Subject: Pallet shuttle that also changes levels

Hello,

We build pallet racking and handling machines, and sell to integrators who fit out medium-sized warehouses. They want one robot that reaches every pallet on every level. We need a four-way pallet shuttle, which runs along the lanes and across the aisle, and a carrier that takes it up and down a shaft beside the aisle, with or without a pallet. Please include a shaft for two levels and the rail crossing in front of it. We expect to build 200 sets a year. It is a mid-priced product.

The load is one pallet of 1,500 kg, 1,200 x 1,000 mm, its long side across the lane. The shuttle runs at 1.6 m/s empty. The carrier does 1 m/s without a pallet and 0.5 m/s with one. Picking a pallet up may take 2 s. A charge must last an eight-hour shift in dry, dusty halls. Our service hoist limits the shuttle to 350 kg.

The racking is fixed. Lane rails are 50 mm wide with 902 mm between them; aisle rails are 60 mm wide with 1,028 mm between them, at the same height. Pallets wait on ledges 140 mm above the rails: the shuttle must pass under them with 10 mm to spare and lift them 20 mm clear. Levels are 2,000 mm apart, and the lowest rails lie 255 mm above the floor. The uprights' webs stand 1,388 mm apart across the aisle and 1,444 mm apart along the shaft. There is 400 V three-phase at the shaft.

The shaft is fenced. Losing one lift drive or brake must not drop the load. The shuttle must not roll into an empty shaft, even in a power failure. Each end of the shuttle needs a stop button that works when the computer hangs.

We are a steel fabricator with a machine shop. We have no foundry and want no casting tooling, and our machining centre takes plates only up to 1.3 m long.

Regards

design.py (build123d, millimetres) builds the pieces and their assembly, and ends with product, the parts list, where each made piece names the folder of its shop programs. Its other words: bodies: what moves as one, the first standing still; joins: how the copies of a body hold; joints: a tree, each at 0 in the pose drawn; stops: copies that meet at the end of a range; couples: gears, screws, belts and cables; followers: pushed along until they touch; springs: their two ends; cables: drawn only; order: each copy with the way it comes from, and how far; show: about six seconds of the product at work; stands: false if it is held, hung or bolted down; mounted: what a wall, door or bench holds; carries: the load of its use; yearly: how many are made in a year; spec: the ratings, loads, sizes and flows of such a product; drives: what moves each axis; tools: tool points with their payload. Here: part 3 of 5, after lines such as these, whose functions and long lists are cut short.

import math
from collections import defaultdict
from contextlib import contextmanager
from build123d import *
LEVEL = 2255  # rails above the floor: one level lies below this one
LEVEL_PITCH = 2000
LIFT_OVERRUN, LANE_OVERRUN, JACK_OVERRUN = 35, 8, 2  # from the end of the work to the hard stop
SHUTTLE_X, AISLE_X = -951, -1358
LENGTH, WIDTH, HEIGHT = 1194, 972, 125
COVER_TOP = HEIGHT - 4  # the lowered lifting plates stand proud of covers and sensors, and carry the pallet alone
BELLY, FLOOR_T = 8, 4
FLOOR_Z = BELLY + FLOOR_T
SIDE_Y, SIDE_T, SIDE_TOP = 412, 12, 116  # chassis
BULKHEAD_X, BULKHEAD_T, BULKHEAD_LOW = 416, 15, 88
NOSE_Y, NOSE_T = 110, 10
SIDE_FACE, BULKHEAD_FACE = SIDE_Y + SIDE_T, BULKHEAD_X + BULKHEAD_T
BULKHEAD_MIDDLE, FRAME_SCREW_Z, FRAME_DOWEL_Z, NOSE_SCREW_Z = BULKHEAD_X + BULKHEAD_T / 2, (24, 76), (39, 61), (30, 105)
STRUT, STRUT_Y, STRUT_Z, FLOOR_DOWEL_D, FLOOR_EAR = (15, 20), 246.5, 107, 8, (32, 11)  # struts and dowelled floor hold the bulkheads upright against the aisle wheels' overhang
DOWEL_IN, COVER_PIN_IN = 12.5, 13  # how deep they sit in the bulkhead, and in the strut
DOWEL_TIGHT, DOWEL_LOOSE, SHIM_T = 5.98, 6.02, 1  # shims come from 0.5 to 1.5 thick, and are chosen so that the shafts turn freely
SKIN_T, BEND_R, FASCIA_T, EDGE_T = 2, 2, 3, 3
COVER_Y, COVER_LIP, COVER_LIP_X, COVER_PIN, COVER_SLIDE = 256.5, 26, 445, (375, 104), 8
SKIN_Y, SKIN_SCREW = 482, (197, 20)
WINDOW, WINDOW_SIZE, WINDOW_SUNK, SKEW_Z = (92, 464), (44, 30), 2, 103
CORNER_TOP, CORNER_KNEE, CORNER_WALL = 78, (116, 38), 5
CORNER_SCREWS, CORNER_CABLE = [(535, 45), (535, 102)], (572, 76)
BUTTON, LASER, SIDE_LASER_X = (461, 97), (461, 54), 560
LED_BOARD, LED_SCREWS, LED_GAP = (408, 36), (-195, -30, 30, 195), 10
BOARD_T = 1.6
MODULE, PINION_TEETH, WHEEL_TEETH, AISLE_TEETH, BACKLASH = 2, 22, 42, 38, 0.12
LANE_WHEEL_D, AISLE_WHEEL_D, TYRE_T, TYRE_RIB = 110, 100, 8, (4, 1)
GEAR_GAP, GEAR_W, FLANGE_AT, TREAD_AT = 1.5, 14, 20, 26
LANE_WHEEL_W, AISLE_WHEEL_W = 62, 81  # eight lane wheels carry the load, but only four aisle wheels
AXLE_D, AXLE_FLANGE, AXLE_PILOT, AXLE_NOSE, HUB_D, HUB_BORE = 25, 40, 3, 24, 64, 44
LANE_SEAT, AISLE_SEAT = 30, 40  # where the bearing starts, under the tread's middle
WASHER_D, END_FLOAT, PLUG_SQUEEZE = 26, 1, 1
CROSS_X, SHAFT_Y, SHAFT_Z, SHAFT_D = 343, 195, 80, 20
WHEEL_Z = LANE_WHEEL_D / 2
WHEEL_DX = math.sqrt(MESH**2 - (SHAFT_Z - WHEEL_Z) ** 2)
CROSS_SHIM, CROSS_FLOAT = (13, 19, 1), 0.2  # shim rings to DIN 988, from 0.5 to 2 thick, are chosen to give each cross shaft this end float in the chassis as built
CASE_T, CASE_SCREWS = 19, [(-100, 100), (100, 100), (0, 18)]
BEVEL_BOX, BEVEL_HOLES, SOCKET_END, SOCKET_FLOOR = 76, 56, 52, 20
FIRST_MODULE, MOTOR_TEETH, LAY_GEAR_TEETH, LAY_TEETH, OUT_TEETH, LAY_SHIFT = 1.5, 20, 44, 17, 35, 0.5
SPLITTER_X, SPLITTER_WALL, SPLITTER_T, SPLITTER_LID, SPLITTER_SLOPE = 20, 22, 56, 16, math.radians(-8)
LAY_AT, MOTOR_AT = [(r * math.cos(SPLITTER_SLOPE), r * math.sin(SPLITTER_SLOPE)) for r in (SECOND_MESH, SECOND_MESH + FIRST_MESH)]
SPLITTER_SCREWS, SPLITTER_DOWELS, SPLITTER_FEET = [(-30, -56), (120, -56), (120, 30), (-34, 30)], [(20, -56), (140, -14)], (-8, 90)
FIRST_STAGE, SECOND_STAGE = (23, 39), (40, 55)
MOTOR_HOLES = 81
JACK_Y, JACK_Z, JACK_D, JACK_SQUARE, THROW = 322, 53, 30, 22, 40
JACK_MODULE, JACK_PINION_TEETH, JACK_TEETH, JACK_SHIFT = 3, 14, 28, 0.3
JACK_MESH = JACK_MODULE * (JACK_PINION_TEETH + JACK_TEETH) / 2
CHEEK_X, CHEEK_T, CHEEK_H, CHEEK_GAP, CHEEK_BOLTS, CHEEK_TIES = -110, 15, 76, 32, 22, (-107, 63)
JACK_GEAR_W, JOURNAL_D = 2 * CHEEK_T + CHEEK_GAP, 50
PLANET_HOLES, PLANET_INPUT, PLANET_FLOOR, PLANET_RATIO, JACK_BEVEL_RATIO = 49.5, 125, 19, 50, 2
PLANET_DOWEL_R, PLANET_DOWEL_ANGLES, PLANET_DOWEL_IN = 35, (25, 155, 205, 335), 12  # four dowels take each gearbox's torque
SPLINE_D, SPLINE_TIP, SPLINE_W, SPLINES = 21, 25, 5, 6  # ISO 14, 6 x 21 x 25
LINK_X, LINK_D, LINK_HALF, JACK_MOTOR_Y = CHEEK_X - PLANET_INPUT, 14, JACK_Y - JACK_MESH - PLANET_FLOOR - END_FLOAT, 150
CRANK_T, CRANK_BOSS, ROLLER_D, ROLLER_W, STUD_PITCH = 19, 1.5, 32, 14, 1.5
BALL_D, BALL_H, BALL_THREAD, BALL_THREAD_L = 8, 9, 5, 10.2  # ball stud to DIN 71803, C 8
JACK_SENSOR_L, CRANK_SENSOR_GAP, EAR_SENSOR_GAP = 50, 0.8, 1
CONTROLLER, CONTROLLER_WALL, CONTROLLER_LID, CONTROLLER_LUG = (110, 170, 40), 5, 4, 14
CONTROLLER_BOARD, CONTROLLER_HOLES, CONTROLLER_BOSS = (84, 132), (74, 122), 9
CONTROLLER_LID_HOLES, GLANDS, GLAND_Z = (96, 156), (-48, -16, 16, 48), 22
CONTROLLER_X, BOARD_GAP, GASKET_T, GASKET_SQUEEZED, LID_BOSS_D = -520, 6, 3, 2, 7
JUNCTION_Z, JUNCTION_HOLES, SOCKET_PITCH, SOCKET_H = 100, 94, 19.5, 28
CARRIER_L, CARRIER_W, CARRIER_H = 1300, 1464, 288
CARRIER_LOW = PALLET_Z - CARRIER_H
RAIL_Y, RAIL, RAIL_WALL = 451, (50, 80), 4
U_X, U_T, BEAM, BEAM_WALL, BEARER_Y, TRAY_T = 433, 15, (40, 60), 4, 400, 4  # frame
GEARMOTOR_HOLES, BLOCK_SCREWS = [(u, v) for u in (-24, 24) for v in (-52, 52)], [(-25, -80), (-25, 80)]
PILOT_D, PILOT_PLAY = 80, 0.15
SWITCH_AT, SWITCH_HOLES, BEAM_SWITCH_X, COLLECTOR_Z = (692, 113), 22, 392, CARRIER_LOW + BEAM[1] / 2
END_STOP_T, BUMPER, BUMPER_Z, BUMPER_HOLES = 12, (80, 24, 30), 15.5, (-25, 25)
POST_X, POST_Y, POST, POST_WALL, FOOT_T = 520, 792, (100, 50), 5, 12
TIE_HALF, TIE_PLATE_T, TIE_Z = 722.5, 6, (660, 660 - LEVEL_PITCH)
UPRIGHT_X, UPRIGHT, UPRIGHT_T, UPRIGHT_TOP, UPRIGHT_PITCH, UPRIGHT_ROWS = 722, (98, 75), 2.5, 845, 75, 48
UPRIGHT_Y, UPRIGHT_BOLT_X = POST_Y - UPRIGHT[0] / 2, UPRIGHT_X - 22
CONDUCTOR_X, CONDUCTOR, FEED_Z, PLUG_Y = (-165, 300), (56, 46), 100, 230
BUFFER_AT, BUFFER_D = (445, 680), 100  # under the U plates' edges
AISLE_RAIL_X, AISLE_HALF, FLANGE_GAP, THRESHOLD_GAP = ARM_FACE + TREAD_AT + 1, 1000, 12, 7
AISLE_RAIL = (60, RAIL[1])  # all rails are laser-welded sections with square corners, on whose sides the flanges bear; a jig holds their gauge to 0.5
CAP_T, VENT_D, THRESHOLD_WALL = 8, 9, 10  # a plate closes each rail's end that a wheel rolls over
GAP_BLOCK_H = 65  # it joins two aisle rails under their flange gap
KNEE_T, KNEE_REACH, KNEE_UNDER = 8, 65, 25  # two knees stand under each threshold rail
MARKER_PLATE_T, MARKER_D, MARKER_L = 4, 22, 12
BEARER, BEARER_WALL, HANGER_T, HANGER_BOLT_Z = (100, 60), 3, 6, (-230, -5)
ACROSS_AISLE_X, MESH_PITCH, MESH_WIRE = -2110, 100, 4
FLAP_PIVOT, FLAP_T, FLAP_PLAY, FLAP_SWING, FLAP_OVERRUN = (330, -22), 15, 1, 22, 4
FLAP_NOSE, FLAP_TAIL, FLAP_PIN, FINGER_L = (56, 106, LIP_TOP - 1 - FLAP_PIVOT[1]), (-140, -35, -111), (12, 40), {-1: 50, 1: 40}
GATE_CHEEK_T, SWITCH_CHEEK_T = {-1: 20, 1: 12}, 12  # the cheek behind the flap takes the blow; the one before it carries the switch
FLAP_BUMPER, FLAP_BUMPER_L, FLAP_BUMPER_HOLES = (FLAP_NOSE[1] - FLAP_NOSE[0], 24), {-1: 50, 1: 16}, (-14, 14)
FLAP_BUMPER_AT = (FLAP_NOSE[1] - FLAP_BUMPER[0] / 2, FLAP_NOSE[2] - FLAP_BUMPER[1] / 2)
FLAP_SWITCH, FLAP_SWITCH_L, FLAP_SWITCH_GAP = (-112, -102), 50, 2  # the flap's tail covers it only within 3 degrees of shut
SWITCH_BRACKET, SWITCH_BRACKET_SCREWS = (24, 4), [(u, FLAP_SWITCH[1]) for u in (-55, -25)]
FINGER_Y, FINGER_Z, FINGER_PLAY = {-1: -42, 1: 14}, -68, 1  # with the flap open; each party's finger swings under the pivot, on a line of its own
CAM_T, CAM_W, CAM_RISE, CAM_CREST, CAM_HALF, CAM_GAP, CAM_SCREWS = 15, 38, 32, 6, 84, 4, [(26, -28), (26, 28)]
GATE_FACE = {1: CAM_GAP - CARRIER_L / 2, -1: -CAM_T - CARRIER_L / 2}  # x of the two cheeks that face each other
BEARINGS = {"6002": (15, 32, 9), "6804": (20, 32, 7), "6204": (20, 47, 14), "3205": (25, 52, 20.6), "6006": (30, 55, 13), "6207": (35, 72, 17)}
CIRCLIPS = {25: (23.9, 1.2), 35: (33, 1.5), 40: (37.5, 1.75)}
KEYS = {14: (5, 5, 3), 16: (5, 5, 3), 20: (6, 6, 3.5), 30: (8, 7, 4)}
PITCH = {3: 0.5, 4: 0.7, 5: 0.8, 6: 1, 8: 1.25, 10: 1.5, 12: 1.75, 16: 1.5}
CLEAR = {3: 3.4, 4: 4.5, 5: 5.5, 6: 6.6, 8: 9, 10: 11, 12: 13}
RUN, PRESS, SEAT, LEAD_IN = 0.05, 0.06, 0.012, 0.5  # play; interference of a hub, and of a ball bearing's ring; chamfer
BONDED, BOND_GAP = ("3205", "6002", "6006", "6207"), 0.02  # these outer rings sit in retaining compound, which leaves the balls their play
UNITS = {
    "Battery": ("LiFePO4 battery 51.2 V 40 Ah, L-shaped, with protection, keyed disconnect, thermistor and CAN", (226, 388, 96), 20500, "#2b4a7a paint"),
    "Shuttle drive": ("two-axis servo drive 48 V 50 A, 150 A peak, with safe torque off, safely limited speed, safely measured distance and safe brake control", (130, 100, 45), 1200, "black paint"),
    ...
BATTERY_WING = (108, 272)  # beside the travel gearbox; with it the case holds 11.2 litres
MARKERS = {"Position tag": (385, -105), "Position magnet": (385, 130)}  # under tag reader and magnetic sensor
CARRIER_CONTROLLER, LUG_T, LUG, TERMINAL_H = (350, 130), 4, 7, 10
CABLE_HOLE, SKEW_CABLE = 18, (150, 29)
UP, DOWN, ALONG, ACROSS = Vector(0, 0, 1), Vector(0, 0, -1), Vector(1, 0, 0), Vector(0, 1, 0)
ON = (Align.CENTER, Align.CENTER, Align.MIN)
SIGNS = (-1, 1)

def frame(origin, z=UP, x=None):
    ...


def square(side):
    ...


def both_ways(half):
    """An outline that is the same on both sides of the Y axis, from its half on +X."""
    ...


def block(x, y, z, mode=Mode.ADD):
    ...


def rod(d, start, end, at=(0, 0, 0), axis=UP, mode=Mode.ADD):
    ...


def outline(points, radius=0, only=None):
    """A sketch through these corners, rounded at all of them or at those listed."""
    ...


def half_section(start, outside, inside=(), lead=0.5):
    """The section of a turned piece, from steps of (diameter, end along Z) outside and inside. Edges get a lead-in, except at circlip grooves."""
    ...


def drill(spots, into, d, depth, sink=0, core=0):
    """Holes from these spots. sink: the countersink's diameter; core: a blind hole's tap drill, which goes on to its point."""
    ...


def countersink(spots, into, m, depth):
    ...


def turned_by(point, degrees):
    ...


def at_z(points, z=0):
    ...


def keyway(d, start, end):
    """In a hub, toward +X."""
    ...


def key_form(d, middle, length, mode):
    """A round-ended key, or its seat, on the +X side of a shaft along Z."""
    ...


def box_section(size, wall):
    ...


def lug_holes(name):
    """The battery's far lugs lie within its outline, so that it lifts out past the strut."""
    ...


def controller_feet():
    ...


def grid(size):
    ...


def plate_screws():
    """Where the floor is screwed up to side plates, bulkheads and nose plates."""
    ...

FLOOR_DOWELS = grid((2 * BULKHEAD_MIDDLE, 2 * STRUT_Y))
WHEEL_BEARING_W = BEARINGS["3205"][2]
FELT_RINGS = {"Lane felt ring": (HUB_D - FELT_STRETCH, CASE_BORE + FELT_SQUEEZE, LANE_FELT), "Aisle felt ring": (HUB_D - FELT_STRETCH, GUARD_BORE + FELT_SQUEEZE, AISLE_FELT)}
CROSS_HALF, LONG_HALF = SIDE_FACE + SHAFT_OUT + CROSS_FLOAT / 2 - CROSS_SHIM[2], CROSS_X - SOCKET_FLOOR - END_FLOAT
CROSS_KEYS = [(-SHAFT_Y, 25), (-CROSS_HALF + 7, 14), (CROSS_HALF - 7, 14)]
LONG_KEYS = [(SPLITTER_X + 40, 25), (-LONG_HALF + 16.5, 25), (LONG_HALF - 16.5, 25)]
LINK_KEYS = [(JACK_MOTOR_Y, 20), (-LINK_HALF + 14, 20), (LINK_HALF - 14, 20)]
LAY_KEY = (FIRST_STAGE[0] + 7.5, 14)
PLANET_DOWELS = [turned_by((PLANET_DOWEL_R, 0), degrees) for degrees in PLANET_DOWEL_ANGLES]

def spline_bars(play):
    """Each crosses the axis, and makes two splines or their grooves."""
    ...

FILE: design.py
# ================================================================ Gates and chocks
# On each rail, on both sides of the threshold, hangs a flap whose tail outweighs its nose, so that it stands up in the shuttle's way.
# Only while the carrier is level with the landing does each party's cam hold the other's flaps down. A safety switch proves each flap shut.

FINGERS = {party: (y, FINGER_Z) for party, y in FINGER_Y.items()}
CAM_CRESTS = {party: FINGERS[-party][0] + FLAP_PIN[0] / 2 for party in SIGNS}


def flap_x(party):
    return GATE_FACE[party] + party * (GATE_CHEEK_T[party] + FLAP_PLAY + FLAP_T / 2)


def make_flap():
    """As it stands when shut."""
    (inner, outer, top), (tail, high, low) = FLAP_NOSE, FLAP_TAIL
    with BuildPart() as plate:
        extrude(outline([(inner, top), (outer, top), (outer, -15), (68, -72), (0, -98), (tail, low), (tail, high), (-10, 17), (40, 24)], 4), FLAP_T)
        drill(at_z([(0, 0), *[turned_by(finger, FLAP_SWING) for finger in FINGERS.values()]], FLAP_T), DOWN, FLAP_PIN[0] - 0.03, FLAP_T)
        drill([(FLAP_BUMPER_AT[0] + u, FLAP_BUMPER_AT[1], FLAP_T) for u in FLAP_BUMPER_HOLES], DOWN, 4, FLAP_T)
    return plate.part


def cheek_outline(relief):
    """Welded to the rail's side and underside. relief: the corners along its top, toward the rail."""
    top, rail, under = -1 - FLAP_PIVOT[1], RAIL_Y - FLAP_PIVOT[0], -RAIL[1] - FLAP_PIVOT[1]
    low = CARRIER_LOW + 14 - FLAP_PIVOT[1]
    corners = [(-22, top), *[(rail - back, top - down) for back, down in relief], (rail, under), (rail + RAIL[0], under), (rail + RAIL[0], under - 18), (rail - 20, low), (-68, low), (-68, -45)]
    return outline(corners, 5, [corners[0], *corners[-4:]])


def thrust_cheek(party):
    """It is cut away for the wheels' flanges. The ends of the finger's slot stop the flap."""
    thickness = GATE_CHEEK_T[party]
    short = math.degrees(FINGER_PLAY / math.hypot(*FINGERS[party]))
    path = [turned_by(FINGERS[party], degrees) for degrees in (short - FLAP_OVERRUN, FLAP_SWING / 2, FLAP_SWING - short)]
    with BuildPart() as cheek:
        with BuildSketch():
            add(cheek_outline([(15, 0), (9, 10), (0, 10)]))
            SlotArc(Edge.make_three_point_arc(*path), FLAP_PIN[0] + 2 * FINGER_PLAY, mode=Mode.SUBTRACT)
        extrude(amount=thickness)
        drill([(0, 0, thickness)], DOWN, FLAP_PIN[0] + 0.3, thickness)
        drill([(CAM_CRESTS[party] + u, FINGER_Z + v, thickness) for u, v in CAM_SCREWS], DOWN, 6, thickness)
    return cheek.part


def make_gate_cheek():
    return thrust_cheek(-1)


def make_chock_cheek():
    return thrust_cheek(1)


def make_switch_cheek():
    """It is cut away for the swing of the bumper."""
    with BuildPart() as cheek:
        extrude(cheek_outline([(71, 0), (66, 26), (16, 50), (0, 50)]), SWITCH_CHEEK_T)
        drill([(0, 0, SWITCH_CHEEK_T)], DOWN, FLAP_PIN[0] + 0.3, SWITCH_CHEEK_T)
        drill(at_z(SWITCH_BRACKET_SCREWS, SWITCH_CHEEK_T), DOWN, 5, SWITCH_CHEEK_T)
    return cheek.part


def make_switch_bracket():
    width, thickness = SWITCH_BRACKET
    with BuildPart() as bracket:
        with BuildSketch():
            SlotCenterPoint(((FLAP_SWITCH[0] + SWITCH_BRACKET_SCREWS[-1][0]) / 2, FLAP_SWITCH[1]), FLAP_SWITCH, width)
        extrude(amount=thickness)
        drill(at_z([FLAP_SWITCH], thickness), DOWN, 12.4, thickness)
        drill(at_z(SWITCH_BRACKET_SCREWS, thickness), DOWN, CLEAR[5], thickness)
    return bracket.part


def make_gate_cam():
    """X from its crest. It has a ramp of 22 degrees each way, so that the carrier can pass a landing."""
    half = [(0, CAM_CREST), (CAM_RISE, CAM_HALF), (CAM_W, CAM_HALF)]
    with BuildPart() as cam:
        extrude(outline([*half, *[(x, -y) for x, y in reversed(half)]], 2.5), CAM_T)
        countersink(at_z(CAM_SCREWS, CAM_T), DOWN, 6, CAM_T)
    return cam.part


# ================================================================ The rack's crossing, on which the shuttle stands

STRINGER_X, STRINGER_HALF = (ACROSS_AISLE_X - UPRIGHT_X) / 2, (-ACROSS_AISLE_X - UPRIGHT_X) / 2 - HANGER_T
CROSSING_RAILS = {"Lane rail": 2 * (AISLE_RAIL_X - FLANGE_GAP - CAP_T), "Threshold rail": -CARRIER_L / 2 - THRESHOLD_GAP - AISLE_X - AISLE_RAIL_X - AISLE_RAIL[0],
                  "Inner aisle rail": 2 * (RAIL_Y - FLANGE_GAP - CAP_T), "Outer aisle rail": AISLE_HALF - RAIL_Y - CAP_T}
RAIL_LENGTHS = {**CROSSING_RAILS, "Carrier rail": CARRIER_L - CAP_T}


def crossing_rail(name, section=RAIL, wall=RAIL_WALL):
    with BuildPart() as rail:
        extrude(box_section(section, wall), CROSSING_RAILS[name] / 2, both=True)
    return rail.part


def make_lane_rail():
    return crossing_rail("Lane rail")


def make_threshold_rail():
    return crossing_rail("Threshold rail", RAIL, THRESHOLD_WALL)


def make_inner_aisle_rail():
    return crossing_rail("Inner aisle rail", AISLE_RAIL)


def make_outer_aisle_rail():
    return crossing_rail("Outer aisle rail", AISLE_RAIL)


def rail_cap(section):
    with BuildPart() as cap:
        Box(*section, CAP_T)
        drill([(0, 0, CAP_T / 2)], DOWN, VENT_D, CAP_T)
    return cap.part


def make_lane_rail_cap():
    return rail_cap(RAIL)


def make_aisle_rail_cap():
    return rail_cap(AISLE_RAIL)


def make_gap_block():
    """Its hole lies between those of the two caps, and vents the inner rail through the open outer one."""
    with BuildPart() as bridge:
        Box(AISLE_RAIL[0], GAP_BLOCK_H, FLANGE_GAP)
        drill([(0, (RAIL[1] - GAP_BLOCK_H) / 2, FLANGE_GAP / 2)], DOWN, VENT_D + 5, FLANGE_GAP)
    return bridge.part


def make_rail_knee():
    """Under a wall of the threshold rail, and round the bearer's side and underside. X from the bearer's side, Y from the rails' underside."""
    width, height = BEARER
    corners = [(0, 0), (KNEE_REACH, 0), (KNEE_REACH, -15), (15, -height - KNEE_UNDER), (-width / 2, -height - KNEE_UNDER), (-width, -height - 8), (-width, -height), (0, -height)]
    with BuildPart() as knee:
        extrude(outline(corners, 8, corners[2:5]), KNEE_T)
    return knee.part


def make_marker_plate():
    """Welded to the aisle rail's side, level with the carrier's deck."""
    (x, near), (_, far) = MARKERS.values()
    corners = [(x - 25, near - 25), (AISLE_RAIL_X, near - 25), (AISLE_RAIL_X, far + 25), (x - 25, far + 25)]
    with BuildPart() as plate:
        extrude(outline(corners, 12, [corners[0], corners[-1]]), MARKER_PLATE_T)
        drill(at_z(MARKERS.values()), UP, MARKER_D + 0.4, MARKER_PLATE_T)
    return plate.part


def make_rail_bearer():
    with BuildPart() as beam:
        extrude(box_section(BEARER, BEARER_WALL), AISLE_HALF, both=True)
    return beam.part

def make_stringer():
    with BuildPart() as beam:
        extrude(box_section(BEARER, BEARER_WALL), STRINGER_HALF, both=True)
    return beam.part


def make_rail_hanger():
    """X from the upright's middle, Y up."""
    with BuildPart() as plate:
        extrude(outline(both_ways([(90, -260), (215, -70), (215, 130), (135, 130), (70, 30)]), 6), HANGER_T)
        drill([(s * UPRIGHT_ROWS / 2, z, HANGER_T) for s in SIGNS for z in HANGER_BOLT_Z], DOWN, CLEAR[10], HANGER_T)
    return plate.part


# ================================================================ Bought parts

SCREW_KINDS = {"Cap screw": "ISO4762", "Flat screw": "ISO10642", "Button screw": "ISO7380", "Bolt": "ISO4017", "Set screw": "ISO4026", "Tapping screw": "TAPPING"}
CAP_HEADS = {3: (5.5, 2.5), 4: (7, 3), 5: (8.5, 4), 6: (10, 5), 8: (13, 6), 10: (16, 8), 12: (18, 10)}  # across, key


def hexagon(flats, start, end, mode=Mode.ADD):
    with BuildSketch(Plane.XY.offset(start)) as sketch:
        RegularPolygon(flats / 2, 6, major_radius=False)
    extrude(sketch.sketch, end - start, mode=mode)


def make_screw(kind, m, length):
    with BuildPart() as screw:
        rod(m, -length, 0)
        if kind == "Cap screw":
            rod(CAP_HEADS[m][0], 0, m)
            hexagon(CAP_HEADS[m][1], 0.45 * m, m, Mode.SUBTRACT)
        elif kind == "Flat screw":
            with Locations((0, 0, -0.62 * m)):
                Cone(m / 2, 1.12 * m, 0.62 * m, align=ON)
            hexagon(0.6 * m, -0.44 * m, 0, Mode.SUBTRACT)
        elif kind == "Bolt":
            hexagon(CAP_HEADS[m][0], 0, 0.64 * m)
        elif kind == "Set screw":
            hexagon(m / 2, -m / 2, 0, Mode.SUBTRACT)
        else:
            head, high = (0.95 if m < 6 else 0.875) * m, (0.83 if kind == "Tapping screw" else 0.55) * m
            revolve(outline([(0, 0), (head, 0), (head, 0.15 * high), (0.9 * head, 0.45 * high), (0.45 * head, high), (0, high)]).moved(Location(Plane.XZ)), Axis.Z)
            hexagon(0.6 * m, 0.3 * high, high, Mode.SUBTRACT)
    return screw.part


def make_nut(m, flats, height):
    with BuildPart() as nut:
        hexagon(flats, 0, height)
        rod(m, 0, height, mode=Mode.SUBTRACT)
    return nut.part


def make_ring(bore, outside, length):
    with BuildPart() as ring:
        rod(outside, 0, length)
        rod(bore, 0, length, mode=Mode.SUBTRACT)
    return ring.part


def make_dowel(d, length):
    with BuildPart() as dowel:
        revolve(half_section(0, [(d, length)], lead=0.6), Axis.Z)
    return dowel.part


def make_circlip(d):
    with BuildPart() as clip:
        rod(1.12 * d + 3, 0, CIRCLIPS[d][1])
        rod(CIRCLIPS[d][0], 0, CIRCLIPS[d][1], mode=Mode.SUBTRACT)
        block((0, d), (-1.5, 1.5), (0, 2), Mode.SUBTRACT)
    return clip.part


def make_key(d, length):
    with BuildPart() as key:
        key_form(d, 0, length, Mode.ADD)
    return key.part


def make_bearing_ring(size, inner):
    bore, outside, width = BEARINGS[size]
    race, track = bore + 0.32 * (outside - bore), 0.03 * (outside - bore)
    with BuildPart() as ring:
        if inner:
            revolve(half_section(0, [(race, 0.3 * width), (race + track, 0.7 * width), (race, width)], [(bore, width)], 0), Axis.Z)
        else:
            revolve(half_section(0, [(outside, width)], [(race + 0.1, 0.3 * width - RUN), (race + track + 0.1, 0.7 * width + RUN), (race + 0.1, width)], 0), Axis.Z)
    return ring.part


def make_ball_stud():
    with BuildPart() as stud:
        rod(BALL_THREAD, -BALL_THREAD_L, 0)
        rod(BALL_D, 0, 0.6)
        hexagon(7, 0.6, 2.2)
        rod(BALL_D / 2, 2.2, BALL_H)
        with Locations((0, 0, BALL_H)):
            Sphere(BALL_D / 2)
    return stud.part


def make_roller_stud():
    with BuildPart() as stud:
        revolve(half_section(-17, [(12, 0), (21, 0.9), (16, ROLLER_W + 1.1), (21, ROLLER_W + 2)], lead=0), Axis.Z)
        hexagon(6, ROLLER_W - 3, ROLLER_W + 2, Mode.SUBTRACT)
    return stud.part


def make_roller():
    with BuildPart() as roller:
        revolve(half_section(1, [(ROLLER_D, ROLLER_W + 1)], [(16 + RUN, ROLLER_W + 1)]), Axis.Z)
    return roller.part


def room(start, steps, at=Plane.XY):
    """The room in which a turning part of these steps runs."""
    for (d, end), begin in zip(steps, [start, *[z for _, z in steps]]):
        rod(d + 2 * RUN, begin - 2 * RUN, end + 2 * RUN, at.origin, at.z_dir, Mode.SUBTRACT)


def motor_body(size, start, end):
    with BuildSketch(Plane.XY.offset(start)) as sketch:
        Rectangle(size, size)
        chamfer(sketch.vertices(), 0.28 * size)
    extrude(sketch.sketch, end - start)


TRAVEL_ROTOR = (-195, [(20, -150), (56, -30), (20, FIRST_STAGE[0]), (16, FIRST_STAGE[1])])


def make_travel_motor():
    with BuildPart() as motor:
        with BuildSketch():
            RectangleRounded(100, 100, 6)
        extrude(amount=-10)
        motor_body(100, -175, -10)
        rod(84, -210, -175)
        rod(80 - 0.03, 0, 3)
        block((42, 60), (8, 30), (-170, -110))
        room(*TRAVEL_ROTOR)
        drill(at_z(square(MOTOR_HOLES)), DOWN, CLEAR[6], 10)
    return motor.part


def make_travel_rotor():
    with BuildPart() as rotor:
        revolve(half_section(*TRAVEL_ROTOR, lead=0), Axis.Z)
        key_form(16, sum(FIRST_STAGE) / 2, 14, Mode.ADD)
        drill([(0, 0, FIRST_STAGE[1])], DOWN, 5, 12)
    return rotor.part


BEVEL_SLEEVE = (-BEVEL_BOX / 2, [(30, -28), (36, -22), (30, BEVEL_BOX / 2)])
BEVEL_SOCKET = (15.3, [(30, 24), (36, 30), (30, SOCKET_END)])


def make_bevel_box():
    """The hollow shaft runs along Z and the sockets along X; it stands on its face at -Y."""
    with BuildPart() as case:
        Box(BEVEL_BOX, BEVEL_BOX, BEVEL_BOX)
        chamfer(case.edges(), 2)
        room(*BEVEL_SLEEVE)
        for s in SIGNS:
            room(*BEVEL_SOCKET, Plane(z_dir=ALONG * s, origin=(0, 0, 0)))
            rod(30, 0, 17, axis=ALONG * s, mode=Mode.SUBTRACT)
        drill([(u, -BEVEL_BOX / 2, v) for u, v in square(BEVEL_HOLES)], ACROSS, 6, 14)
    return case.part


def hollow_shaft(shape, bore, floor):
    start, steps = shape
    revolve(half_section(start, steps, lead=0), Axis.Z)
    rod(bore, floor, steps[-1][1], mode=Mode.SUBTRACT)
    keyway(bore, floor, steps[-1][1])


def make_bevel_sleeve():
    with BuildPart() as sleeve:
        hollow_shaft(BEVEL_SLEEVE, SHAFT_D, BEVEL_SLEEVE[0])
    return sleeve.part


def make_bevel_socket():
    with BuildPart() as socket:
        hollow_shaft(BEVEL_SOCKET, SHAFT_D, SOCKET_FLOOR)
    return socket.part


JACK_ROTOR = (12.3, [(16, 60), (44, 160), (16, 200)])
JACK_SLEEVE = (-35, [(24, -28), (30, -22), (24, 35)])


def make_jack_motor():
    """The motor lies along Z and the hollow shaft along X; it stands on its face at -Y."""
    foot = JACK_Z - FLOOR_Z - SHIM_T
    with BuildPart() as case:
        Box(70, 2 * foot, 70)
        motor_body(80, 35, 180)
        rod(68, 180, 215)
        block((-50, -32), (6, 26), (120, 176))
        room(*JACK_ROTOR)
        rod(16, 0, 14, mode=Mode.SUBTRACT)
        room(*JACK_SLEEVE, Plane.YZ)
        drill([(u, -foot, v) for u, v in square(BEVEL_HOLES)], ACROSS, 6, 13)
    return case.part


def make_jack_rotor():
    with BuildPart() as rotor:
        revolve(half_section(*JACK_ROTOR, lead=0), Axis.Z)
    return rotor.part


def make_jack_sleeve():
    with BuildPart() as sleeve:
        hollow_shaft(JACK_SLEEVE, LINK_D, JACK_SLEEVE[0])
    return sleeve.part


PLANET_OUTPUT = (-PLANET_INPUT - 12, [(20, -70), (60, -25), (28, CHEEK_T + 0.5), (SPLINE_D, JACK_GEAR_W)])
PLANET_SOCKET = (10.3, [(24, 26), (30, 32), (24, 50)])


def make_planetary_case():
    with BuildPart() as case:
        rod(80, -PLANET_INPUT - 40, 0)
        rod(55 - 0.03, 0, 3)
        rod(44, 0, 48, (0, 0, -PLANET_INPUT), -ALONG)
        room(*PLANET_OUTPUT)
        room(*PLANET_SOCKET, Plane((0, 0, -PLANET_INPUT), z_dir=-ALONG))
        rod(20, 0, 12, (0, 0, -PLANET_INPUT), -ALONG, Mode.SUBTRACT)
        drill(at_z(square(PLANET_HOLES)), DOWN, 5, 13)
        drill(at_z(PLANET_DOWELS), DOWN, DOWEL_LOOSE, PLANET_DOWEL_IN + 1)
    return case.part


def make_planetary_output():
    with BuildPart() as shaft:
        revolve(half_section(*PLANET_OUTPUT, lead=0), Axis.Z)
        with BuildSketch(Plane.XY.offset(JACK_GEAR_W)):
            add(spline_bars(0))
            Circle(SPLINE_TIP / 2, mode=Mode.INTERSECT)
        extrude(amount=CHEEK_T - JACK_GEAR_W)
    return shaft.part


def make_planetary_input():
    with BuildPart() as socket:
        hollow_shaft(PLANET_SOCKET, LINK_D, PLANET_FLOOR)
    return socket.part


LIFT_ROTOR = (-380, [(30, -310), (84, -165), (30, -120.3)])
LIFT_OUTPUT = (-120, [(50, -100), (104, -55), (50, 4)])
LIFT_PLUGS = (-360, -320)  # encoder, and motor with both brakes


def make_lift_motor():
    """Its flange lies at Z = 0, and its plugs hang toward -Y."""
    with BuildPart() as case:
        with BuildSketch():
            RectangleRounded(140, 140, 10)
        extrude(amount=-24)
        rod(132, -140, -24)
        motor_body(150, -345, -140)
        rod(124, -400, -345)
        rod(PILOT_D - PILOT_PLAY, 0, 4)
        block((-22, 22), (-110, -55), (-378, -300))
        room(*LIFT_ROTOR)
        room(*LIFT_OUTPUT)
        rod(30, -122, -119, mode=Mode.SUBTRACT)
        drill(at_z(GEARMOTOR_HOLES), DOWN, 10, 23)
    return case.part


def make_lift_rotor():
    with BuildPart() as rotor:
        revolve(half_section(*LIFT_ROTOR, lead=0), Axis.Z)
    return rotor.part


def make_lift_output():
    with BuildPart() as shaft:
        hollow_shaft(LIFT_OUTPUT, 30, -50)
    return shaft.part


def make_unit(name):
    """A box of electrics, with lugs along two sides and a stepped terminal block on top."""
    length, width, height = UNITS[name][1]
    with BuildPart() as unit:
        with BuildSketch():
            RectangleRounded(length, width + 4 * LUG, 3)
        extrude(amount=LUG_T)
        with BuildSketch():
            RectangleRounded(length, width, 3)
        extrude(amount=height)
        block((-length / 2 + 3, length / 2 - 3), (-width / 2 + 3, width / 2 - 3), (height, height + TERMINAL_H / 2))
        block((-length / 2 + 5, length / 2 - 5), (-width / 2 + 5, width / 2 - 5), (height, height + TERMINAL_H))
        drill(at_z(lug_holes(name), LUG_T), DOWN, CLEAR[4], LUG_T)
    return unit.part


def make_battery():
    (length, width, height), (wing_length, wing_width) = UNITS["Battery"][1], BATTERY_WING
    x, y = length / 2, width / 2
    with BuildPart() as battery:
        extrude(outline([(-x, -y), (x, -y), (x, y), (-x - wing_length, y), (-x - wing_length, y - wing_width), (-x, y - wing_width)], 3), height)
        with BuildSketch() as lugs, Locations(*lug_holes("Battery")):
            Rectangle(3 * LUG, 2 * LUG)
        extrude(amount=height, mode=Mode.SUBTRACT)
        extrude(lugs.sketch, LUG_T)
        drill(at_z(lug_holes("Battery"), LUG_T), DOWN, CLEAR[4], LUG_T)
    return battery.part


def make_junction_box():
    with BuildPart() as box:
        block((-JUNCTION_HOLES - 8, JUNCTION_HOLES + 8), (-16, 16), (0, LUG_T))
        block((8 - JUNCTION_HOLES, JUNCTION_HOLES - 8), (-16, 16), (0, 18))
        for k in range(-4, 5):
            rod(10, 18, SOCKET_H, (SOCKET_PITCH * k, 0, 0))
        drill([(s * JUNCTION_HOLES, 0, LUG_T) for s in SIGNS], DOWN, CLEAR[5], LUG_T)
    return box.part


def make_skew_sensor():
    """Screwed to the side plate at Z = 0, with Y up; its window lies sunk in the edge cover."""
    lens = WINDOW[1] - SIDE_FACE
    with BuildPart() as sensor:
        block((-37, 37), (-12, 12), (0, LUG_T))
        block((-22, 22), (-15, 14), (0, lens + 13))
        block((-WINDOW_SIZE[0] / 2 + 1, WINDOW_SIZE[0] / 2 - 1), (0, COVER_TOP - WINDOW_SUNK - SKEW_Z), (lens - WINDOW_SIZE[1] / 2 + 1, lens + WINDOW_SIZE[1] / 2 - 1))
        drill([(s * 30, 0, LUG_T) for s in SIGNS], DOWN, CLEAR[5], LUG_T)
    return sensor.part


def make_panel_device(thread, head, proud, length):
    with BuildPart() as device:
        revolve(half_section(-length, [(thread, 0), (head, proud)], lead=min(1.5, proud / 3)), Axis.Z)
    return device.part


def make_jack_sensor():
    with BuildPart() as sensor:
        rod(8, -JACK_SENSOR_L, 0)
    return sensor.part


STANDOFFS = {"Board standoff": (3, BOARD_GAP, 4, 1), "LED standoff": (3, LED_GAP, FASCIA_T, 2), "Skin standoff": (5, SKIN_Y - SKIN_T - SIDE_FACE, 8, 27)}  # thread, length, stud, grams


def make_standoff(name):
    m, length, stud, _ = STANDOFFS[name]
    with BuildPart() as standoff:
        hexagon(CAP_HEADS[m][0], 0, length)
        rod(m, -stud, 0)
        drill([(0, 0, length)], DOWN, m, min(length - 2, 12))
    return standoff.part


def make_gland(m, bore):
    with BuildPart() as gland:
        rod(m, -8, 0)
        hexagon(m + 3, 0, 3.5)
        revolve(half_section(3.5, [(m - 0.8, 5.5), (m + 5.2, m + 9)], lead=1.5), Axis.Z)
        rod(bore, -8, m + 9, mode=Mode.SUBTRACT)
    return gland.part


def make_overrun_switch():
    with BuildPart() as switch:
        block((-29, 29), (-12, 12), (0, LUG_T))
        block((-15, 15), (-14, 14), (0, 16))
        drill([(s * SWITCH_HOLES, 0, LUG_T) for s in SIGNS], DOWN, CLEAR[5], LUG_T)
    return switch.part


def make_collector():
    with BuildPart() as collector:
        block((-50, 50), (-25, 25), (0, LUG_T))
        block((-22, 22), (-28, 28), (0, POST_Y - CONDUCTOR[1] - CARRIER_W / 2 + SKIN_T))
        drill([(s * 42, 0, LUG_T) for s in SIGNS], DOWN, CLEAR[4], LUG_T)
    return collector.part


def make_conductor_rail():
    """Its back lies at Y = 0 and Z counts from the rails; it has a feed box at its foot, hangers and an end cap."""
    width, depth = CONDUCTOR
    low, top = 40 - LEVEL, TIE_Z[0] + 65
    with BuildPart() as rail:
        block((-width / 2, width / 2), (-depth, -8), (low, top))
        block((-width / 2 - 4, width / 2 + 4), (-depth - 2, 0), (top - 22, top))
        block((-width / 2 - 12, width / 2 + 12), (-depth + 2, 0), (low, low + 90))
        for z in TIE_Z:
            block((-width / 2, width / 2), (-9, 0), (z - 75, z + 40))
            block((-width / 2 - 10, width / 2 + 10), (-depth + 4, 0), (z - 75, z - 50))
        drill([(0, 0, z) for z in TIE_Z], -ACROSS, 8, 16)
        drill([(0, 0, FEED_Z - LEVEL)], -ACROSS, 25, 10)
    return rail.part


def make_buffer():
    with BuildPart() as buffer:
        revolve(half_section(0, [(BUFFER_D, LEVEL - LEVEL_PITCH - LIFT_OVERRUN + CARRIER_LOW - FOOT_T)], lead=4), Axis.Z)
        rod(12, -11, 0)
    return buffer.part


def make_bumper():
    """Its tapped back lies at Z = 0."""
    with BuildPart() as bumper:
        Box(*BUMPER, align=ON)
        fillet(bumper.edges().group_by(Axis.Z)[-1], 3)
        drill([(u, 0, 0) for u in BUMPER_HOLES], UP, 6, 10)
    return bumper.part


def make_flap_bumper(party):
    """Its steel back lies at Z = 0, and its screws lie deep in wells."""
    length = FLAP_BUMPER_L[party]
    with BuildPart() as bumper:
        Box(*FLAP_BUMPER, length, align=ON)
        fillet(bumper.edges().filter_by(Axis.Z), 3)
        spots = [(u, 0, length) for u in FLAP_BUMPER_HOLES]
        drill(spots, DOWN, 8, length - LUG_T)
        drill(spots, DOWN, CLEAR[4], length)
    return bumper.part


def make_flap_switch():
    with BuildPart() as switch:
        rod(12, 0, FLAP_SWITCH_L)
    return switch.part


def make_wheel_plug():
    with BuildPart() as plug:
        revolve(half_section(-7, [(HUB_BORE + PLUG_SQUEEZE, 0)], [(HUB_BORE - 5, -1.5), (0, 0)]), Axis.Z)
    return plug.part


def make_safety_mesh():
    with BuildPart() as mesh:
        for k in range(-4, 5):
            rod(MESH_WIRE, -AISLE_HALF, AISLE_HALF, (k * MESH_PITCH, 0, MESH_WIRE / 2), ACROSS)
        for k in range(-9, 10):
            rod(MESH_WIRE, -4.5 * MESH_PITCH, 4.5 * MESH_PITCH, (0, k * MESH_PITCH, 1.25 * MESH_WIRE), ALONG)
    return mesh.part


def make_grommet():
    with BuildPart() as grommet:
        revolve(half_section(-BEAM_WALL - 2, [(22, -BEAM_WALL), (20, 0), (26, 2)], [(15, 2)], 0), Axis.Z)
    return grommet.part


def make_cable_sleeve():
    with BuildPart() as sleeve:
        revolve(half_section(-1.5, [(CABLE_HOLE + 4, 0), (CABLE_HOLE + 0.2, 12)], [(15, 12)], 0), Axis.Z)
    return sleeve.part


def make_earth_terminal():
    """Its barrel points along X."""
    with BuildPart() as terminal:
        rod(11, 0, 1)
        block((0, 12), (-3.5, 3.5), (0, 1))
        rod(7, 10, 20, (0, 0, 3.6), ALONG)
        rod(5.3, 0, 1, mode=Mode.SUBTRACT)
    return terminal.part


PLUGS = {"Mains plug": (76, 150, 16), "Signal plug": (26, 70, 10)}  # diameter, length, cable


def make_plug(name):
    """From the cable's end along Z."""
    d, length, lead = PLUGS[name]
    with BuildPart() as plug:
        revolve(half_section(0, [(1.8 * lead, 0.2 * length), (d, 0.7 * length), (0.8 * d, length)], lead=1.5), Axis.Z)
        rod(0.7 * d, 0.75 * length, length, mode=Mode.SUBTRACT)
    return plug.part


def make_upright():
    """A perforated rack upright with its foot; its web lies at Y = 0, and Z counts from the rails."""
    half, deep, t = UPRIGHT[0] / 2, UPRIGHT[1], UPRIGHT_T
    outer = [(half, 0), (half, 42), (half - 8, 50), (half - 8, deep)]
    inner = [(half - 8 - t, deep), (half - 8 - t, 50 - 0.6 * t), (half - t, 42 - 0.6 * t), (half - t, t)]
    rib = [(4, 5), (8, 0)]  # rolled into the web's middle
    with BuildPart() as upright:
        extrude(outline(both_ways([*rib, *outer, *inner, *[(x + 1, y + t) for x, y in reversed(rib)]])).moved(Pos(0, 0, -LEVEL)), LEVEL + UPRIGHT_TOP)
        block((-half - 14, half + 14), (-40, deep - 6), (-LEVEL, 5 - LEVEL))
        drill([(s * UPRIGHT_ROWS / 2, 0, HANGER_BOLT_Z[1] + k * UPRIGHT_PITCH) for s in SIGNS for k in range(-28, 12)], ACROSS, CLEAR[10], t)
        drill([(-half, UPRIGHT_X - UPRIGHT_BOLT_X, z) for z in TIE_Z], ALONG, CLEAR[10], UPRIGHT[0])
    return upright.part


# ================================================================ Where the pieces go, in the order in which they go there

SHUTTLE, SHAFT = Pos(SHUTTLE_X, 0, LEVEL), Pos(0, 0, LEVEL)
ENDS, SIDES = {-1: "front", 1: "rear"}, {-1: "near", 1: "far"}
CORNERS = [(e, s) for e in SIGNS for s in SIGNS]
FLIP = Rot(180, 0, 0)
AT, BODIES, COPY = defaultdict(list), defaultdict(list, frame=[]), {}
ORDER, JOINS, JOINTS, COUPLES, STOPS, FOLLOWERS, SPRINGS, MOUNTED = [[]], [], [], [], [], [], [], []


def xyz(vector):
    return [round(c, 4) + 0.0 for c in vector]


def heading(place, way=UP):
    return xyz((place * Pos(way)).position - place.position)


def half_turn(side):
    """The shuttle, as seen by the pieces that serve both of its sides."""
    return Rot(0, 0, 90 - 90 * side)


def in_mesh(place, teeth, mate, mate_teeth):
    """The place, turned about its Z until its teeth fit between the mate's."""
    angle = lambda a, b: math.degrees(math.atan2(*xyz((a.inverse() * b).position)[1::-1]))
    return place * Rot(0, 0, angle(place, mate) + (angle(mate, place) * mate_teeth + 180) / teeth)


def copy(name, body, place, *held):
    """A new copy; held: pairs of another copy and the join to it."""
    AT[name].append(place)
    new = f"{name}-{len(AT[name])}"
    BODIES[body].append(new)
    JOINS.extend([new, other, how] for other, how in held)
    return new


def step(copies, way, travel):
    ORDER[-1].append({"put": copies, **({"from": way, "travel": travel} if ORDER[-1] else {})})


def fit(name, body, place, *held, way=UP, travel=60):
    """Puts one copy, which comes from this way in its own coordinates."""
    new = copy(name, body, place, *held)
    step([new], heading(place, way), travel)
    return new


def fit_all(name, body, place, spots, *held, way=UP, travel=40):
    new = [copy(name, body, place * Pos(*spot), *held) for spot in spots]
    step(new, heading(place, way), travel)
    return new


def screws(kind, m, length, body, place, spots=((0, 0, 0),), way=UP):
    """Their heads look this way. Machine screws, nuts and the rollers' studs all go in with thread locker."""
    new = [copy(f"{kind} {'M' * (m in PITCH)}{m}x{length}", body, place * frame(spot, way)) for spot in spots]
    step(new, heading(place, way), length + 2)
    return new


@contextmanager
def group(name, place, way=UP, travel=80, path=None):
    ORDER.append([])
    yield
    steps = ORDER.pop()
    first = not any("put" in s for s in ORDER[-1])
    ORDER[-1] += [{"group": name, "steps": steps}, {"put": [f"@{name}"], **({} if first else {"path": path} if path else {"from": heading(place, way), "travel": travel})}]


def bearing(size, place, outer, inner, way=UP, travel=30):
    """outer, inner: the body of each ring, and the copy in or on which it sits."""
    # On ground shafting, axles, aisle shafts and idler pins, the inner ring is a push fit with retaining compound
    joins = (("outer", "glue" if size in BONDED else "press", outer), ("inner", "press", inner))
    rings = [copy(f"Bearing {size} {ring}", body, place, *[(seat, how) for seat in seats]) for ring, how, (body, *seats) in joins]
    step(rings, heading(place, way), travel)
    return rings


def key(d, middle, length, body, shaft):
    return fit(f"Key {KEYS[d][0]}x{KEYS[d][1]}x{length}", body, shaft * Pos(0, 0, middle), way=ALONG, travel=8)


def circlip(d, body, place, shaft, way=UP, travel=15):
    return fit(f"Circlip {d}", body, place, (shaft, "snap"), way=way, travel=travel)


def end_washer(body, place):
    fit("End washer", body, place, travel=10)
    screws("Flat screw", 5, 12, body, place, [(0, 0, 4)])


def hinge(name, on, place, axis, **more):
    JOINTS.append({"name": name, "type": "hinge", "on": on, "moves": name, "at": xyz(place.position), "axis": xyz(axis), **more})


def follows(joint, drive, ratio, between, **more):
    COUPLES.append({"follows": joint, "drive": drive, "ratio": ratio, "between": between, **more})


def track_roller(name, body, place):
    parts = [copy("Roller stud", body, place), copy("Roller", name, place)]
    step(parts, heading(place), 25)
    hinge(name, body, place * Pos(0, 0, ROLLER_W / 2), heading(place))
    return parts[1]


def wheel(name, body, place, seat, axle, hub, rim, tyre, felt=None, **way_in):
    """Rim, bearing, axle and hub go together on the bench, and are changed as one. Gives the hub, the rim and the tyre."""
    with group(name, place, travel=70, **way_in):
        rim = fit(rim, name, place)
        tyre = copy(tyre, name, place, (rim, "overmould"))
        ORDER[-1].append({"put": [tyre], "in_place": "poured"})
        with group(f"{name} axle", place, DOWN, 70):
            axle = fit(axle, body, place)
            bearing("3205", place * Pos(0, 0, seat), (name, rim), (body, axle))
            circlip(AXLE_D, body, place * Pos(0, 0, seat + WHEEL_BEARING_W), axle)
        if felt:
            fit(felt, name, place * Pos(0, 0, FLANGE_AT - FELT_RINGS[felt][2]), (rim, "glue"), way=DOWN, travel=30)
        hub = fit(hub, name, place, (rim, "press"), way=DOWN, travel=50)
    return hub, rim, tyre


def cable_sleeve(body, place, plate):
    """Lines a cable's hole, from the plate's face at Z = 0 inward."""
    fit("Cable sleeve", body, place, (plate, "press"), way=DOWN, travel=15)


def panel_device(name, nut, body, place, wall, nut_way=DOWN, nut_travel=10):
    """Through a wall whose face lies at Z = 0, with its nut behind."""
    fit(nut, body, place * Pos(0, 0, -wall - 4), way=nut_way, travel=nut_travel)
    fit(name, body, place, travel=45)


def markers(body, place, wall, *nut_path):
    """The shuttle finds its place by the tag, and stops on the magnet to a millimetre."""
    for name, spot in MARKERS.items():
        ORDER[-1].append({"put": [copy("Nut M22x1.5", body, place * Pos(*spot, -wall - 4))], "path": [xyz(move) for move in nut_path]})
        fit(name, body, place * Pos(*spot), travel=45)


def earth(body, place):
    """On bare metal: the screw holds nothing else."""
    fit("Earth terminal", body, place, travel=10)
    fit("Toothed washer", body, place * Pos(0, 0, 1), travel=10)
    screws("Cap screw", 5, 8, body, place, [(0, 0, 1.6)])


def boxes(layout, body, floor):
    for name, x, y in layout:
        fit(name, body, floor * Pos(x, y), travel=130)
    screws("Cap screw", 4, 8, body, floor, [(x + u, y + v, LUG_T) for name, x, y in layout for u, v in lug_holes(name)])


def controller(body, place):
    length, _, height = CONTROLLER
    board = CONTROLLER_BOSS + BOARD_GAP
    with group(f"{body} controller", place, travel=130):
        fit("Controller case", body, place)
        fit_all("Board standoff", body, place, at_z(grid(CONTROLLER_HOLES), CONTROLLER_BOSS))
        fit("Controller board", body, place * Pos(0, 0, board))
        screws("Cap screw", 3, 5, body, place, at_z(grid(CONTROLLER_HOLES), board + BOARD_T))
        step([copy("Cable gland", body, place * frame((length / 2, y, GLAND_Z), ALONG, ACROSS)) for y in GLANDS], heading(place, ALONG), 15)
        fit("Controller gasket", body, place * Pos(0, 0, height))
        fit("Controller lid", body, place * Pos(0, 0, height + GASKET_SQUEEZED))
        screws("Cap screw", 4, 12, body, place, at_z(grid(CONTROLLER_LID_HOLES), height + GASKET_SQUEEZED + CONTROLLER_LID))
    screws("Cap screw", 4, 8, body, place, at_z(controller_feet(), LUG_T))


def lay_chassis():
    """Each plate is bored flat on the mill's table; dowels then set them in line, and screws hold them."""
    fit("Floor", "shuttle", SHUTTLE * Pos(0, 0, BELLY))
    for e, end in ENDS.items():
        here = SHUTTLE * half_turn(e)
        with group(f"{end} bulkhead", here, travel=130):
            COPY["bulkhead", e] = plate = fit("Bulkhead", "shuttle", here * frame((BULKHEAD_X, 0, 0), ALONG, ACROSS))
            fit_all("Dowel 8x20", "shuttle", here, at_z(FLOOR_DOWELS[2:], BELLY), (plate, "press"), way=DOWN, travel=25)
            for s in SIGNS:
                step([copy("Dowel 6x24", "shuttle", here * frame((BULKHEAD_MIDDLE, s * (SIDE_Y - DOWEL_IN), z), ACROSS * s), (plate, "press")) for z in FRAME_DOWEL_Z], heading(here, ACROSS * s), 25)
                middle = s * (NOSE_Y + NOSE_T / 2)
                fit("Nose plate", "shuttle", here * frame((0, middle + NOSE_T / 2, 0), -ACROSS, ALONG), way=ALONG, travel=20)
                screws("Cap screw", 6, 30, "shuttle", here, [(BULKHEAD_X, middle, z) for z in NOSE_SCREW_Z], -ALONG)
    for s, name in ((-1, "Near side plate"), (1, "Far side plate")):
        COPY["side", s] = fit(name, "shuttle", SHUTTLE * frame((0, s * SIDE_Y, 0), -ACROSS, ALONG), way=DOWN * s)
        screws("Flat screw", 8, 30, "shuttle", SHUTTLE, [(e * BULKHEAD_MIDDLE, s * SIDE_FACE, z) for e in SIGNS for z in FRAME_SCREW_Z], ACROSS * s)
    screws("Button screw", 5, 12, "shuttle", SHUTTLE, at_z(plate_screws(), BELLY), DOWN)
    for s in SIGNS:
        cable_sleeve("shuttle", SHUTTLE * frame((s * BULKHEAD_X, 0, JUNCTION_Z), ALONG * s), COPY["bulkhead", s])
        for x, z in ((-s * SKEW_CABLE[0], SKEW_CABLE[1]), CORNER_CABLE, (-CORNER_CABLE[0], CORNER_CABLE[1])):
            cable_sleeve("shuttle", SHUTTLE * frame((x, s * SIDE_Y, z), ACROSS * s), COPY["side", s])


def cheeks(s):
    return SHUTTLE * frame((CHEEK_X, s * JACK_Y, JACK_Z), ALONG, ACROSS * s)


def jack(s):
    return "jack" if s > 0 else "near jack"


def lay_jack_drive():
    """One motor turns the link shaft; at each of its ends a planetary gearbox and a spur stage turn a jack shaft."""
    link, motor = SHUTTLE * frame((LINK_X, 0, JACK_Z), ACROSS, UP), SHUTTLE * frame((LINK_X, JACK_MOTOR_Y, JACK_Z), ALONG, ACROSS)
    fit("Gearbox shim", "shuttle", SHUTTLE * Pos(LINK_X, JACK_MOTOR_Y, FLOOR_Z), travel=120)
    with group("jack drive", SHUTTLE, travel=130):
        fit("Link shaft", "link shaft", link)
        for middle, length in LINK_KEYS:
            key(LINK_D, middle, length, "link shaft", link)
        sleeve, rotor = copy("Jack motor sleeve", "link shaft", link * Pos(0, 0, JACK_MOTOR_Y)), copy("Jack motor rotor", "jack rotor", motor)
        step([copy("Jack motor", "shuttle", motor), sleeve, rotor], xyz(ACROSS), 150)
        for s, side in SIDES.items():
            here, turning = cheeks(s), f"{side} jack pinion"
            box = here * Pos(-JACK_MESH, 0, 0)
            driver = in_mesh(box, JACK_PINION_TEETH, here, JACK_TEETH)
            # So that all four dowels bear, the gearbox is first screwed to the cheek on its pilot, and its dowel holes, which come undersize, are drilled out and reamed through the cheek's.
            # The pair is marked and taken apart, and the flange's holes are opened to a slip fit.
            with group(f"{side} jack gearbox", here, ALONG, 50):
                first = fit("Gearbox cheek", "shuttle", here)
                fit("Bush 50x55x15", "shuttle", here, (first, "press"), travel=20)
                fit_all("Dowel 6x24", "shuttle", box, at_z(PLANET_DOWELS, -PLANET_DOWEL_IN), (first, "press"), way=DOWN, travel=20)
                output = copy("Planetary output", turning, driver)
                socket = copy("Planetary input", "link shaft", SHUTTLE * frame((LINK_X, s * (JACK_Y - JACK_MESH), JACK_Z), -ACROSS * s, UP))
                step([copy("Planetary gearbox", "shuttle", box), output, socket], xyz(-ALONG), 70)
                screws("Flat screw", 5, 25, "shuttle", box, at_z(square(PLANET_HOLES), CHEEK_T))
                pinion = fit("Jack pinion", turning, driver)
                COPY["jack gear", s] = gear = fit("Jack gear", jack(s), here, travel=70)
                fit_all("Cheek spacer", "shuttle", here, [(x, 0, CHEEK_T) for x in CHEEK_TIES])
                outer = here * Pos(0, 0, CHEEK_T + CHEEK_GAP)
                with group(f"{side} bush cheek", here, travel=25):
                    second = fit("Bush cheek", "shuttle", outer)
                    fit("Bush 50x55x15", "shuttle", outer, (second, "press"), travel=20)
                    fit("Bush 30x34x15", "shuttle", outer * Pos(-JACK_MESH, 0, 0), (second, "press"), travel=20)
                screws("Cap screw", 8, 60, "shuttle", here, [(x, 0, JACK_GEAR_W) for x in CHEEK_TIES])
            hinge(turning, "shuttle", box * Pos(0, 0, JACK_GEAR_W / 2), ALONG)
            if s > 0:
                follows(turning, "jack", -JACK_TEETH / JACK_PINION_TEETH, [pinion, gear])
                follows("link shaft", turning, PLANET_RATIO, [socket, output], unit=True)
            else:
                follows(turning, "link shaft", -1 / PLANET_RATIO, [output, socket], unit=True)
                follows("near jack", turning, -JACK_PINION_TEETH / JACK_TEETH, [gear, pinion])
    hinge("link shaft", "shuttle", link, ACROSS)
    hinge("jack rotor", "shuttle", motor * Pos(0, 0, 110), ALONG)
    follows("jack rotor", "link shaft", JACK_BEVEL_RATIO, [rotor, sleeve], unit=True)
    for s in SIGNS:
        fit("Cheek shim", "shuttle", SHUTTLE * frame((CHEEK_X + JACK_GEAR_W / 2, s * SIDE_Y, JACK_Z), -ACROSS * s, ALONG * s), way=ACROSS, travel=110)
        screws("Cap screw", 8, 25, "shuttle", cheeks(s), [(SIDE_FACE - JACK_Y, t * CHEEK_BOLTS, z) for t in SIGNS for z in (CHEEK_T / 2, JACK_GEAR_W - CHEEK_T / 2)], ALONG)

def lay_travel_drive():
    """The motor turns the long shaft through two spur stages; a bevel gearbox at each end passes this on to a cross shaft and an aisle shaft."""
    long_shaft = SHUTTLE * frame((0, -SHAFT_Y, SHAFT_Z), ALONG, ACROSS)
    box = long_shaft * Pos(0, 0, SPLITTER_X)
    lay = in_mesh(box * Pos(*LAY_AT), LAY_TEETH, box, OUT_TEETH)
    rotor = in_mesh(box * Pos(*MOTOR_AT), MOTOR_TEETH, lay, LAY_GEAR_TEETH)
    lid = Pos(0, 0, SPLITTER_T)
    fit("Splitter shim", "shuttle", SHUTTLE * Pos(SPLITTER_X + SPLITTER_T / 2, sum(SPLITTER_FEET) / 2 - SHAFT_Y, FLOOR_Z), travel=120)
    for name, z in (("Gearbox shim", FLOOR_Z), ("Gearbox riser", FLOOR_Z + SHIM_T)):
        fit_all(name, "shuttle", SHUTTLE, [(e * CROSS_X, -SHAFT_Y, z) for e in SIGNS], travel=120)
    with group("travel drive", SHUTTLE, travel=130):
        case = fit("Splitter case", "shuttle", box)
        _, big = bearing("6006", box * Pos(0, 0, SPLITTER_WALL) * FLIP, ("shuttle", case), ("long shaft",), DOWN, 60)
        with group("layshaft", box):  # its gear and both bearings are pressed on at the bench; the outer rings then slide into case and lid
            layshaft = fit("Layshaft", "layshaft", lay)
            key(SHAFT_D, *LAY_KEY, "layshaft", lay)
            lay_gear = fit("Lay gear", "layshaft", lay, (layshaft, "press"), way=DOWN, travel=30)
            bearing("6002", lay * Pos(0, 0, SPLITTER_WALL) * FLIP, ("shuttle", case), ("layshaft", layshaft))
            small, _ = bearing("6002", lay * lid, ("shuttle",), ("layshaft", layshaft))
        output = fit("Output gear", "long shaft", box, (big, "press"))
        fit_all("Dowel 6x24", "shuttle", box, at_z(SPLITTER_DOWELS, SPLITTER_T - 9), (case, "press"), travel=15)
        with group("splitter lid", box, travel=25):
            cover = fit("Splitter lid", "shuttle", box * lid, (small, "glue"))
            bearing("6006", box * lid, ("shuttle", cover), ("long shaft", output), DOWN)
        screws("Cap screw", 6, 30, "shuttle", box, at_z(SPLITTER_SCREWS, SPLITTER_T + SPLITTER_LID))
        with group("travel motor", box, DOWN, 50):
            step([copy("Travel motor", "shuttle", box * Pos(*MOTOR_AT)), copy("Travel motor rotor", "travel rotor", rotor)], None, 0)
            pinion = fit("Motor pinion", "travel rotor", rotor, travel=20)
            end_washer("travel rotor", rotor * Pos(0, 0, FIRST_STAGE[1]))
        screws("Cap screw", 6, 20, "shuttle", box * Pos(*MOTOR_AT), at_z(square(MOTOR_HOLES), -10), DOWN)
        with group("long shaft", box, travel=420):
            fit("Long shaft", "long shaft", long_shaft)
            for middle, length in LONG_KEYS:
                key(SHAFT_D, middle, length, "long shaft", long_shaft)
        for e, end in ENDS.items():
            middle = (e * CROSS_X, -SHAFT_Y, SHAFT_Z)
            sleeve = copy("Bevel gearbox sleeve", f"{end} cross shaft", SHUTTLE * frame(middle, ACROSS * e, UP))
            inner, outer = [copy("Bevel gearbox socket", body, SHUTTLE * frame(middle, ALONG * way, ACROSS)) for body, way in (("long shaft", -e), (f"{end} aisle shaft", e))]
            step([copy("Bevel gearbox", "shuttle", SHUTTLE * frame(middle, ACROSS * e, -ALONG * e)), sleeve, inner, outer], xyz(ALONG * e), 40)
            if e > 0:
                follows("long shaft", "rear cross shaft", 1, [inner, sleeve], unit=True)
            else:
                follows("front cross shaft", "long shaft", 1, [sleeve, inner], unit=True)
            follows(f"{end} aisle shaft", f"{end} cross shaft", -1, [outer, sleeve], unit=True)
    for name, place in (("long shaft", box), ("layshaft", lay), ("travel rotor", rotor)):
        hinge(name, "shuttle", place * Pos(0, 0, SPLITTER_WALL), ALONG)
    follows("layshaft", "long shaft", -OUT_TEETH / LAY_TEETH, [layshaft, output])
    follows("travel rotor", "layshaft", -LAY_GEAR_TEETH / MOTOR_TEETH, [pinion, lay_gear])


def lay_struts():
    """They go in over the two drives."""
    for s, side in SIDES.items():
        here = SHUTTLE * half_turn(s)
        place = here * frame((0, STRUT_Y, STRUT_Z), ACROSS, -ALONG)
        with group(f"{side} strut", here, travel=40):
            strut = fit("Strut", "shuttle", place)
            fit_all("Dowel 6x16", "shuttle", place, [(e * COVER_PIN[0], COVER_PIN[1] - STRUT_Z, STRUT[0] / 2 - COVER_PIN_IN) for e in SIGNS], (strut, "press"), travel=20)
        for e in SIGNS:
            screws("Cap screw", 6, 30, "shuttle", here, [(e * BULKHEAD_FACE, STRUT_Y, STRUT_Z)], ALONG * e)


def lay_lane_wheels():
    """A pinion at each end of the cross shafts drives two wheels; the outer one has the flange."""
    for e, end in ENDS.items():
        body, middle = f"{end} cross shaft", SHUTTLE * frame((e * CROSS_X, 0, SHAFT_Z), ACROSS, UP)
        with group(body, middle, DOWN, 2 * CROSS_HALF):
            shaft = fit("Cross shaft", body, middle)
            key(SHAFT_D, *CROSS_KEYS[0], body, middle)
        hinge(body, "shuttle", middle, ACROSS)
        for s, seat in zip(SIGNS, CROSS_KEYS[1:]):
            face = SHUTTLE * frame((e * CROSS_X, s * SIDE_FACE, SHAFT_Z), ACROSS * s, UP)
            bearing("6804", face * FLIP, ("shuttle", COPY["side", s]), (body, shaft), DOWN)
            key(SHAFT_D, *seat, body, middle)
            pinion = fit("Pinion", body, face, travel=20)
            shaft_end = face * Pos(0, 0, CROSS_HALF - SIDE_FACE)
            fit("Shim ring", body, shaft_end, travel=10)
            end_washer(body, shaft_end * Pos(0, 0, CROSS_SHIM[2]))
            case = SHUTTLE * frame((e * CROSS_X, s * SIDE_FACE, 0), ACROSS * s, -ALONG * s)
            fit("Wheel gear case", "shuttle", case, travel=30)
            screws("Flat screw", 6, 30, "shuttle", case, at_z(CASE_SCREWS, CASE_T))
            for t, which, pieces in ((1, "outer", ("Flanged rim", "Lane tyre")), (-1, "inner", ("Plain rim", "Plain tyre"))):
                name = f"{end} {SIDES[s]} {which} wheel"
                place = in_mesh(SHUTTLE * frame((e * (CROSS_X + t * WHEEL_DX), s * SIDE_FACE, WHEEL_Z), ACROSS * s, UP), WHEEL_TEETH, face, PINION_TEETH)
                hub, rim, tyre = wheel(name, "shuttle", place, LANE_SEAT, "Lane axle", "Wheel hub", *pieces, "Lane felt ring")
                screws("Button screw", 10, 70, "shuttle", place, [(0, 0, LANE_SEAT + AXLE_NOSE)])
                fit("Wheel plug", name, place * Pos(0, 0, LANE_WHEEL_W), (rim, "press"), travel=10)
                hinge(name, "shuttle", place * Pos(0, 0, LANE_SEAT + WHEEL_BEARING_W / 2), ACROSS)
                if (e, s, t) == (1, 1, 1):
                    follows(name, "lane", math.degrees(2 / LANE_WHEEL_D), [COPY["rail", s], tyre], friction=True)
                    follows(body, name, -WHEEL_TEETH / PINION_TEETH, [pinion, hub])
                else:
                    follows(name, body, -PINION_TEETH / WHEEL_TEETH, [hub, pinion])


def lay_corners():
    for e, s in CORNERS:
        here, side = SHUTTLE * half_turn(e), e * s
        button = here * frame((LENGTH / 2, side * BUTTON[0], BUTTON[1]), ALONG, ACROSS)
        laser = here * (frame((LENGTH / 2, side * LASER[0], LASER[1]), ALONG, ACROSS) if side > 0 else frame((SIDE_LASER_X, -WIDTH / 2, LASER[1]), -ACROSS, ALONG))
        with group(f"{ENDS[e]} {SIDES[s]} corner", here, ACROSS * side, 30):
            fit("Stop corner" if side > 0 else "Start corner", "shuttle", here)
            for name, nut, place in (("Obstacle laser", "Nut M18x1", laser), ("Stop button" if side > 0 else "Start button", "Nut M22x1.5", button)):
                panel_device(name, nut, "shuttle", place, CORNER_WALL, ACROSS, 90)
        screws("Tapping screw", 4.8, 22, "shuttle", here, [(x, side * SIDE_Y, z) for x, z in CORNER_SCREWS], -ACROSS * side)
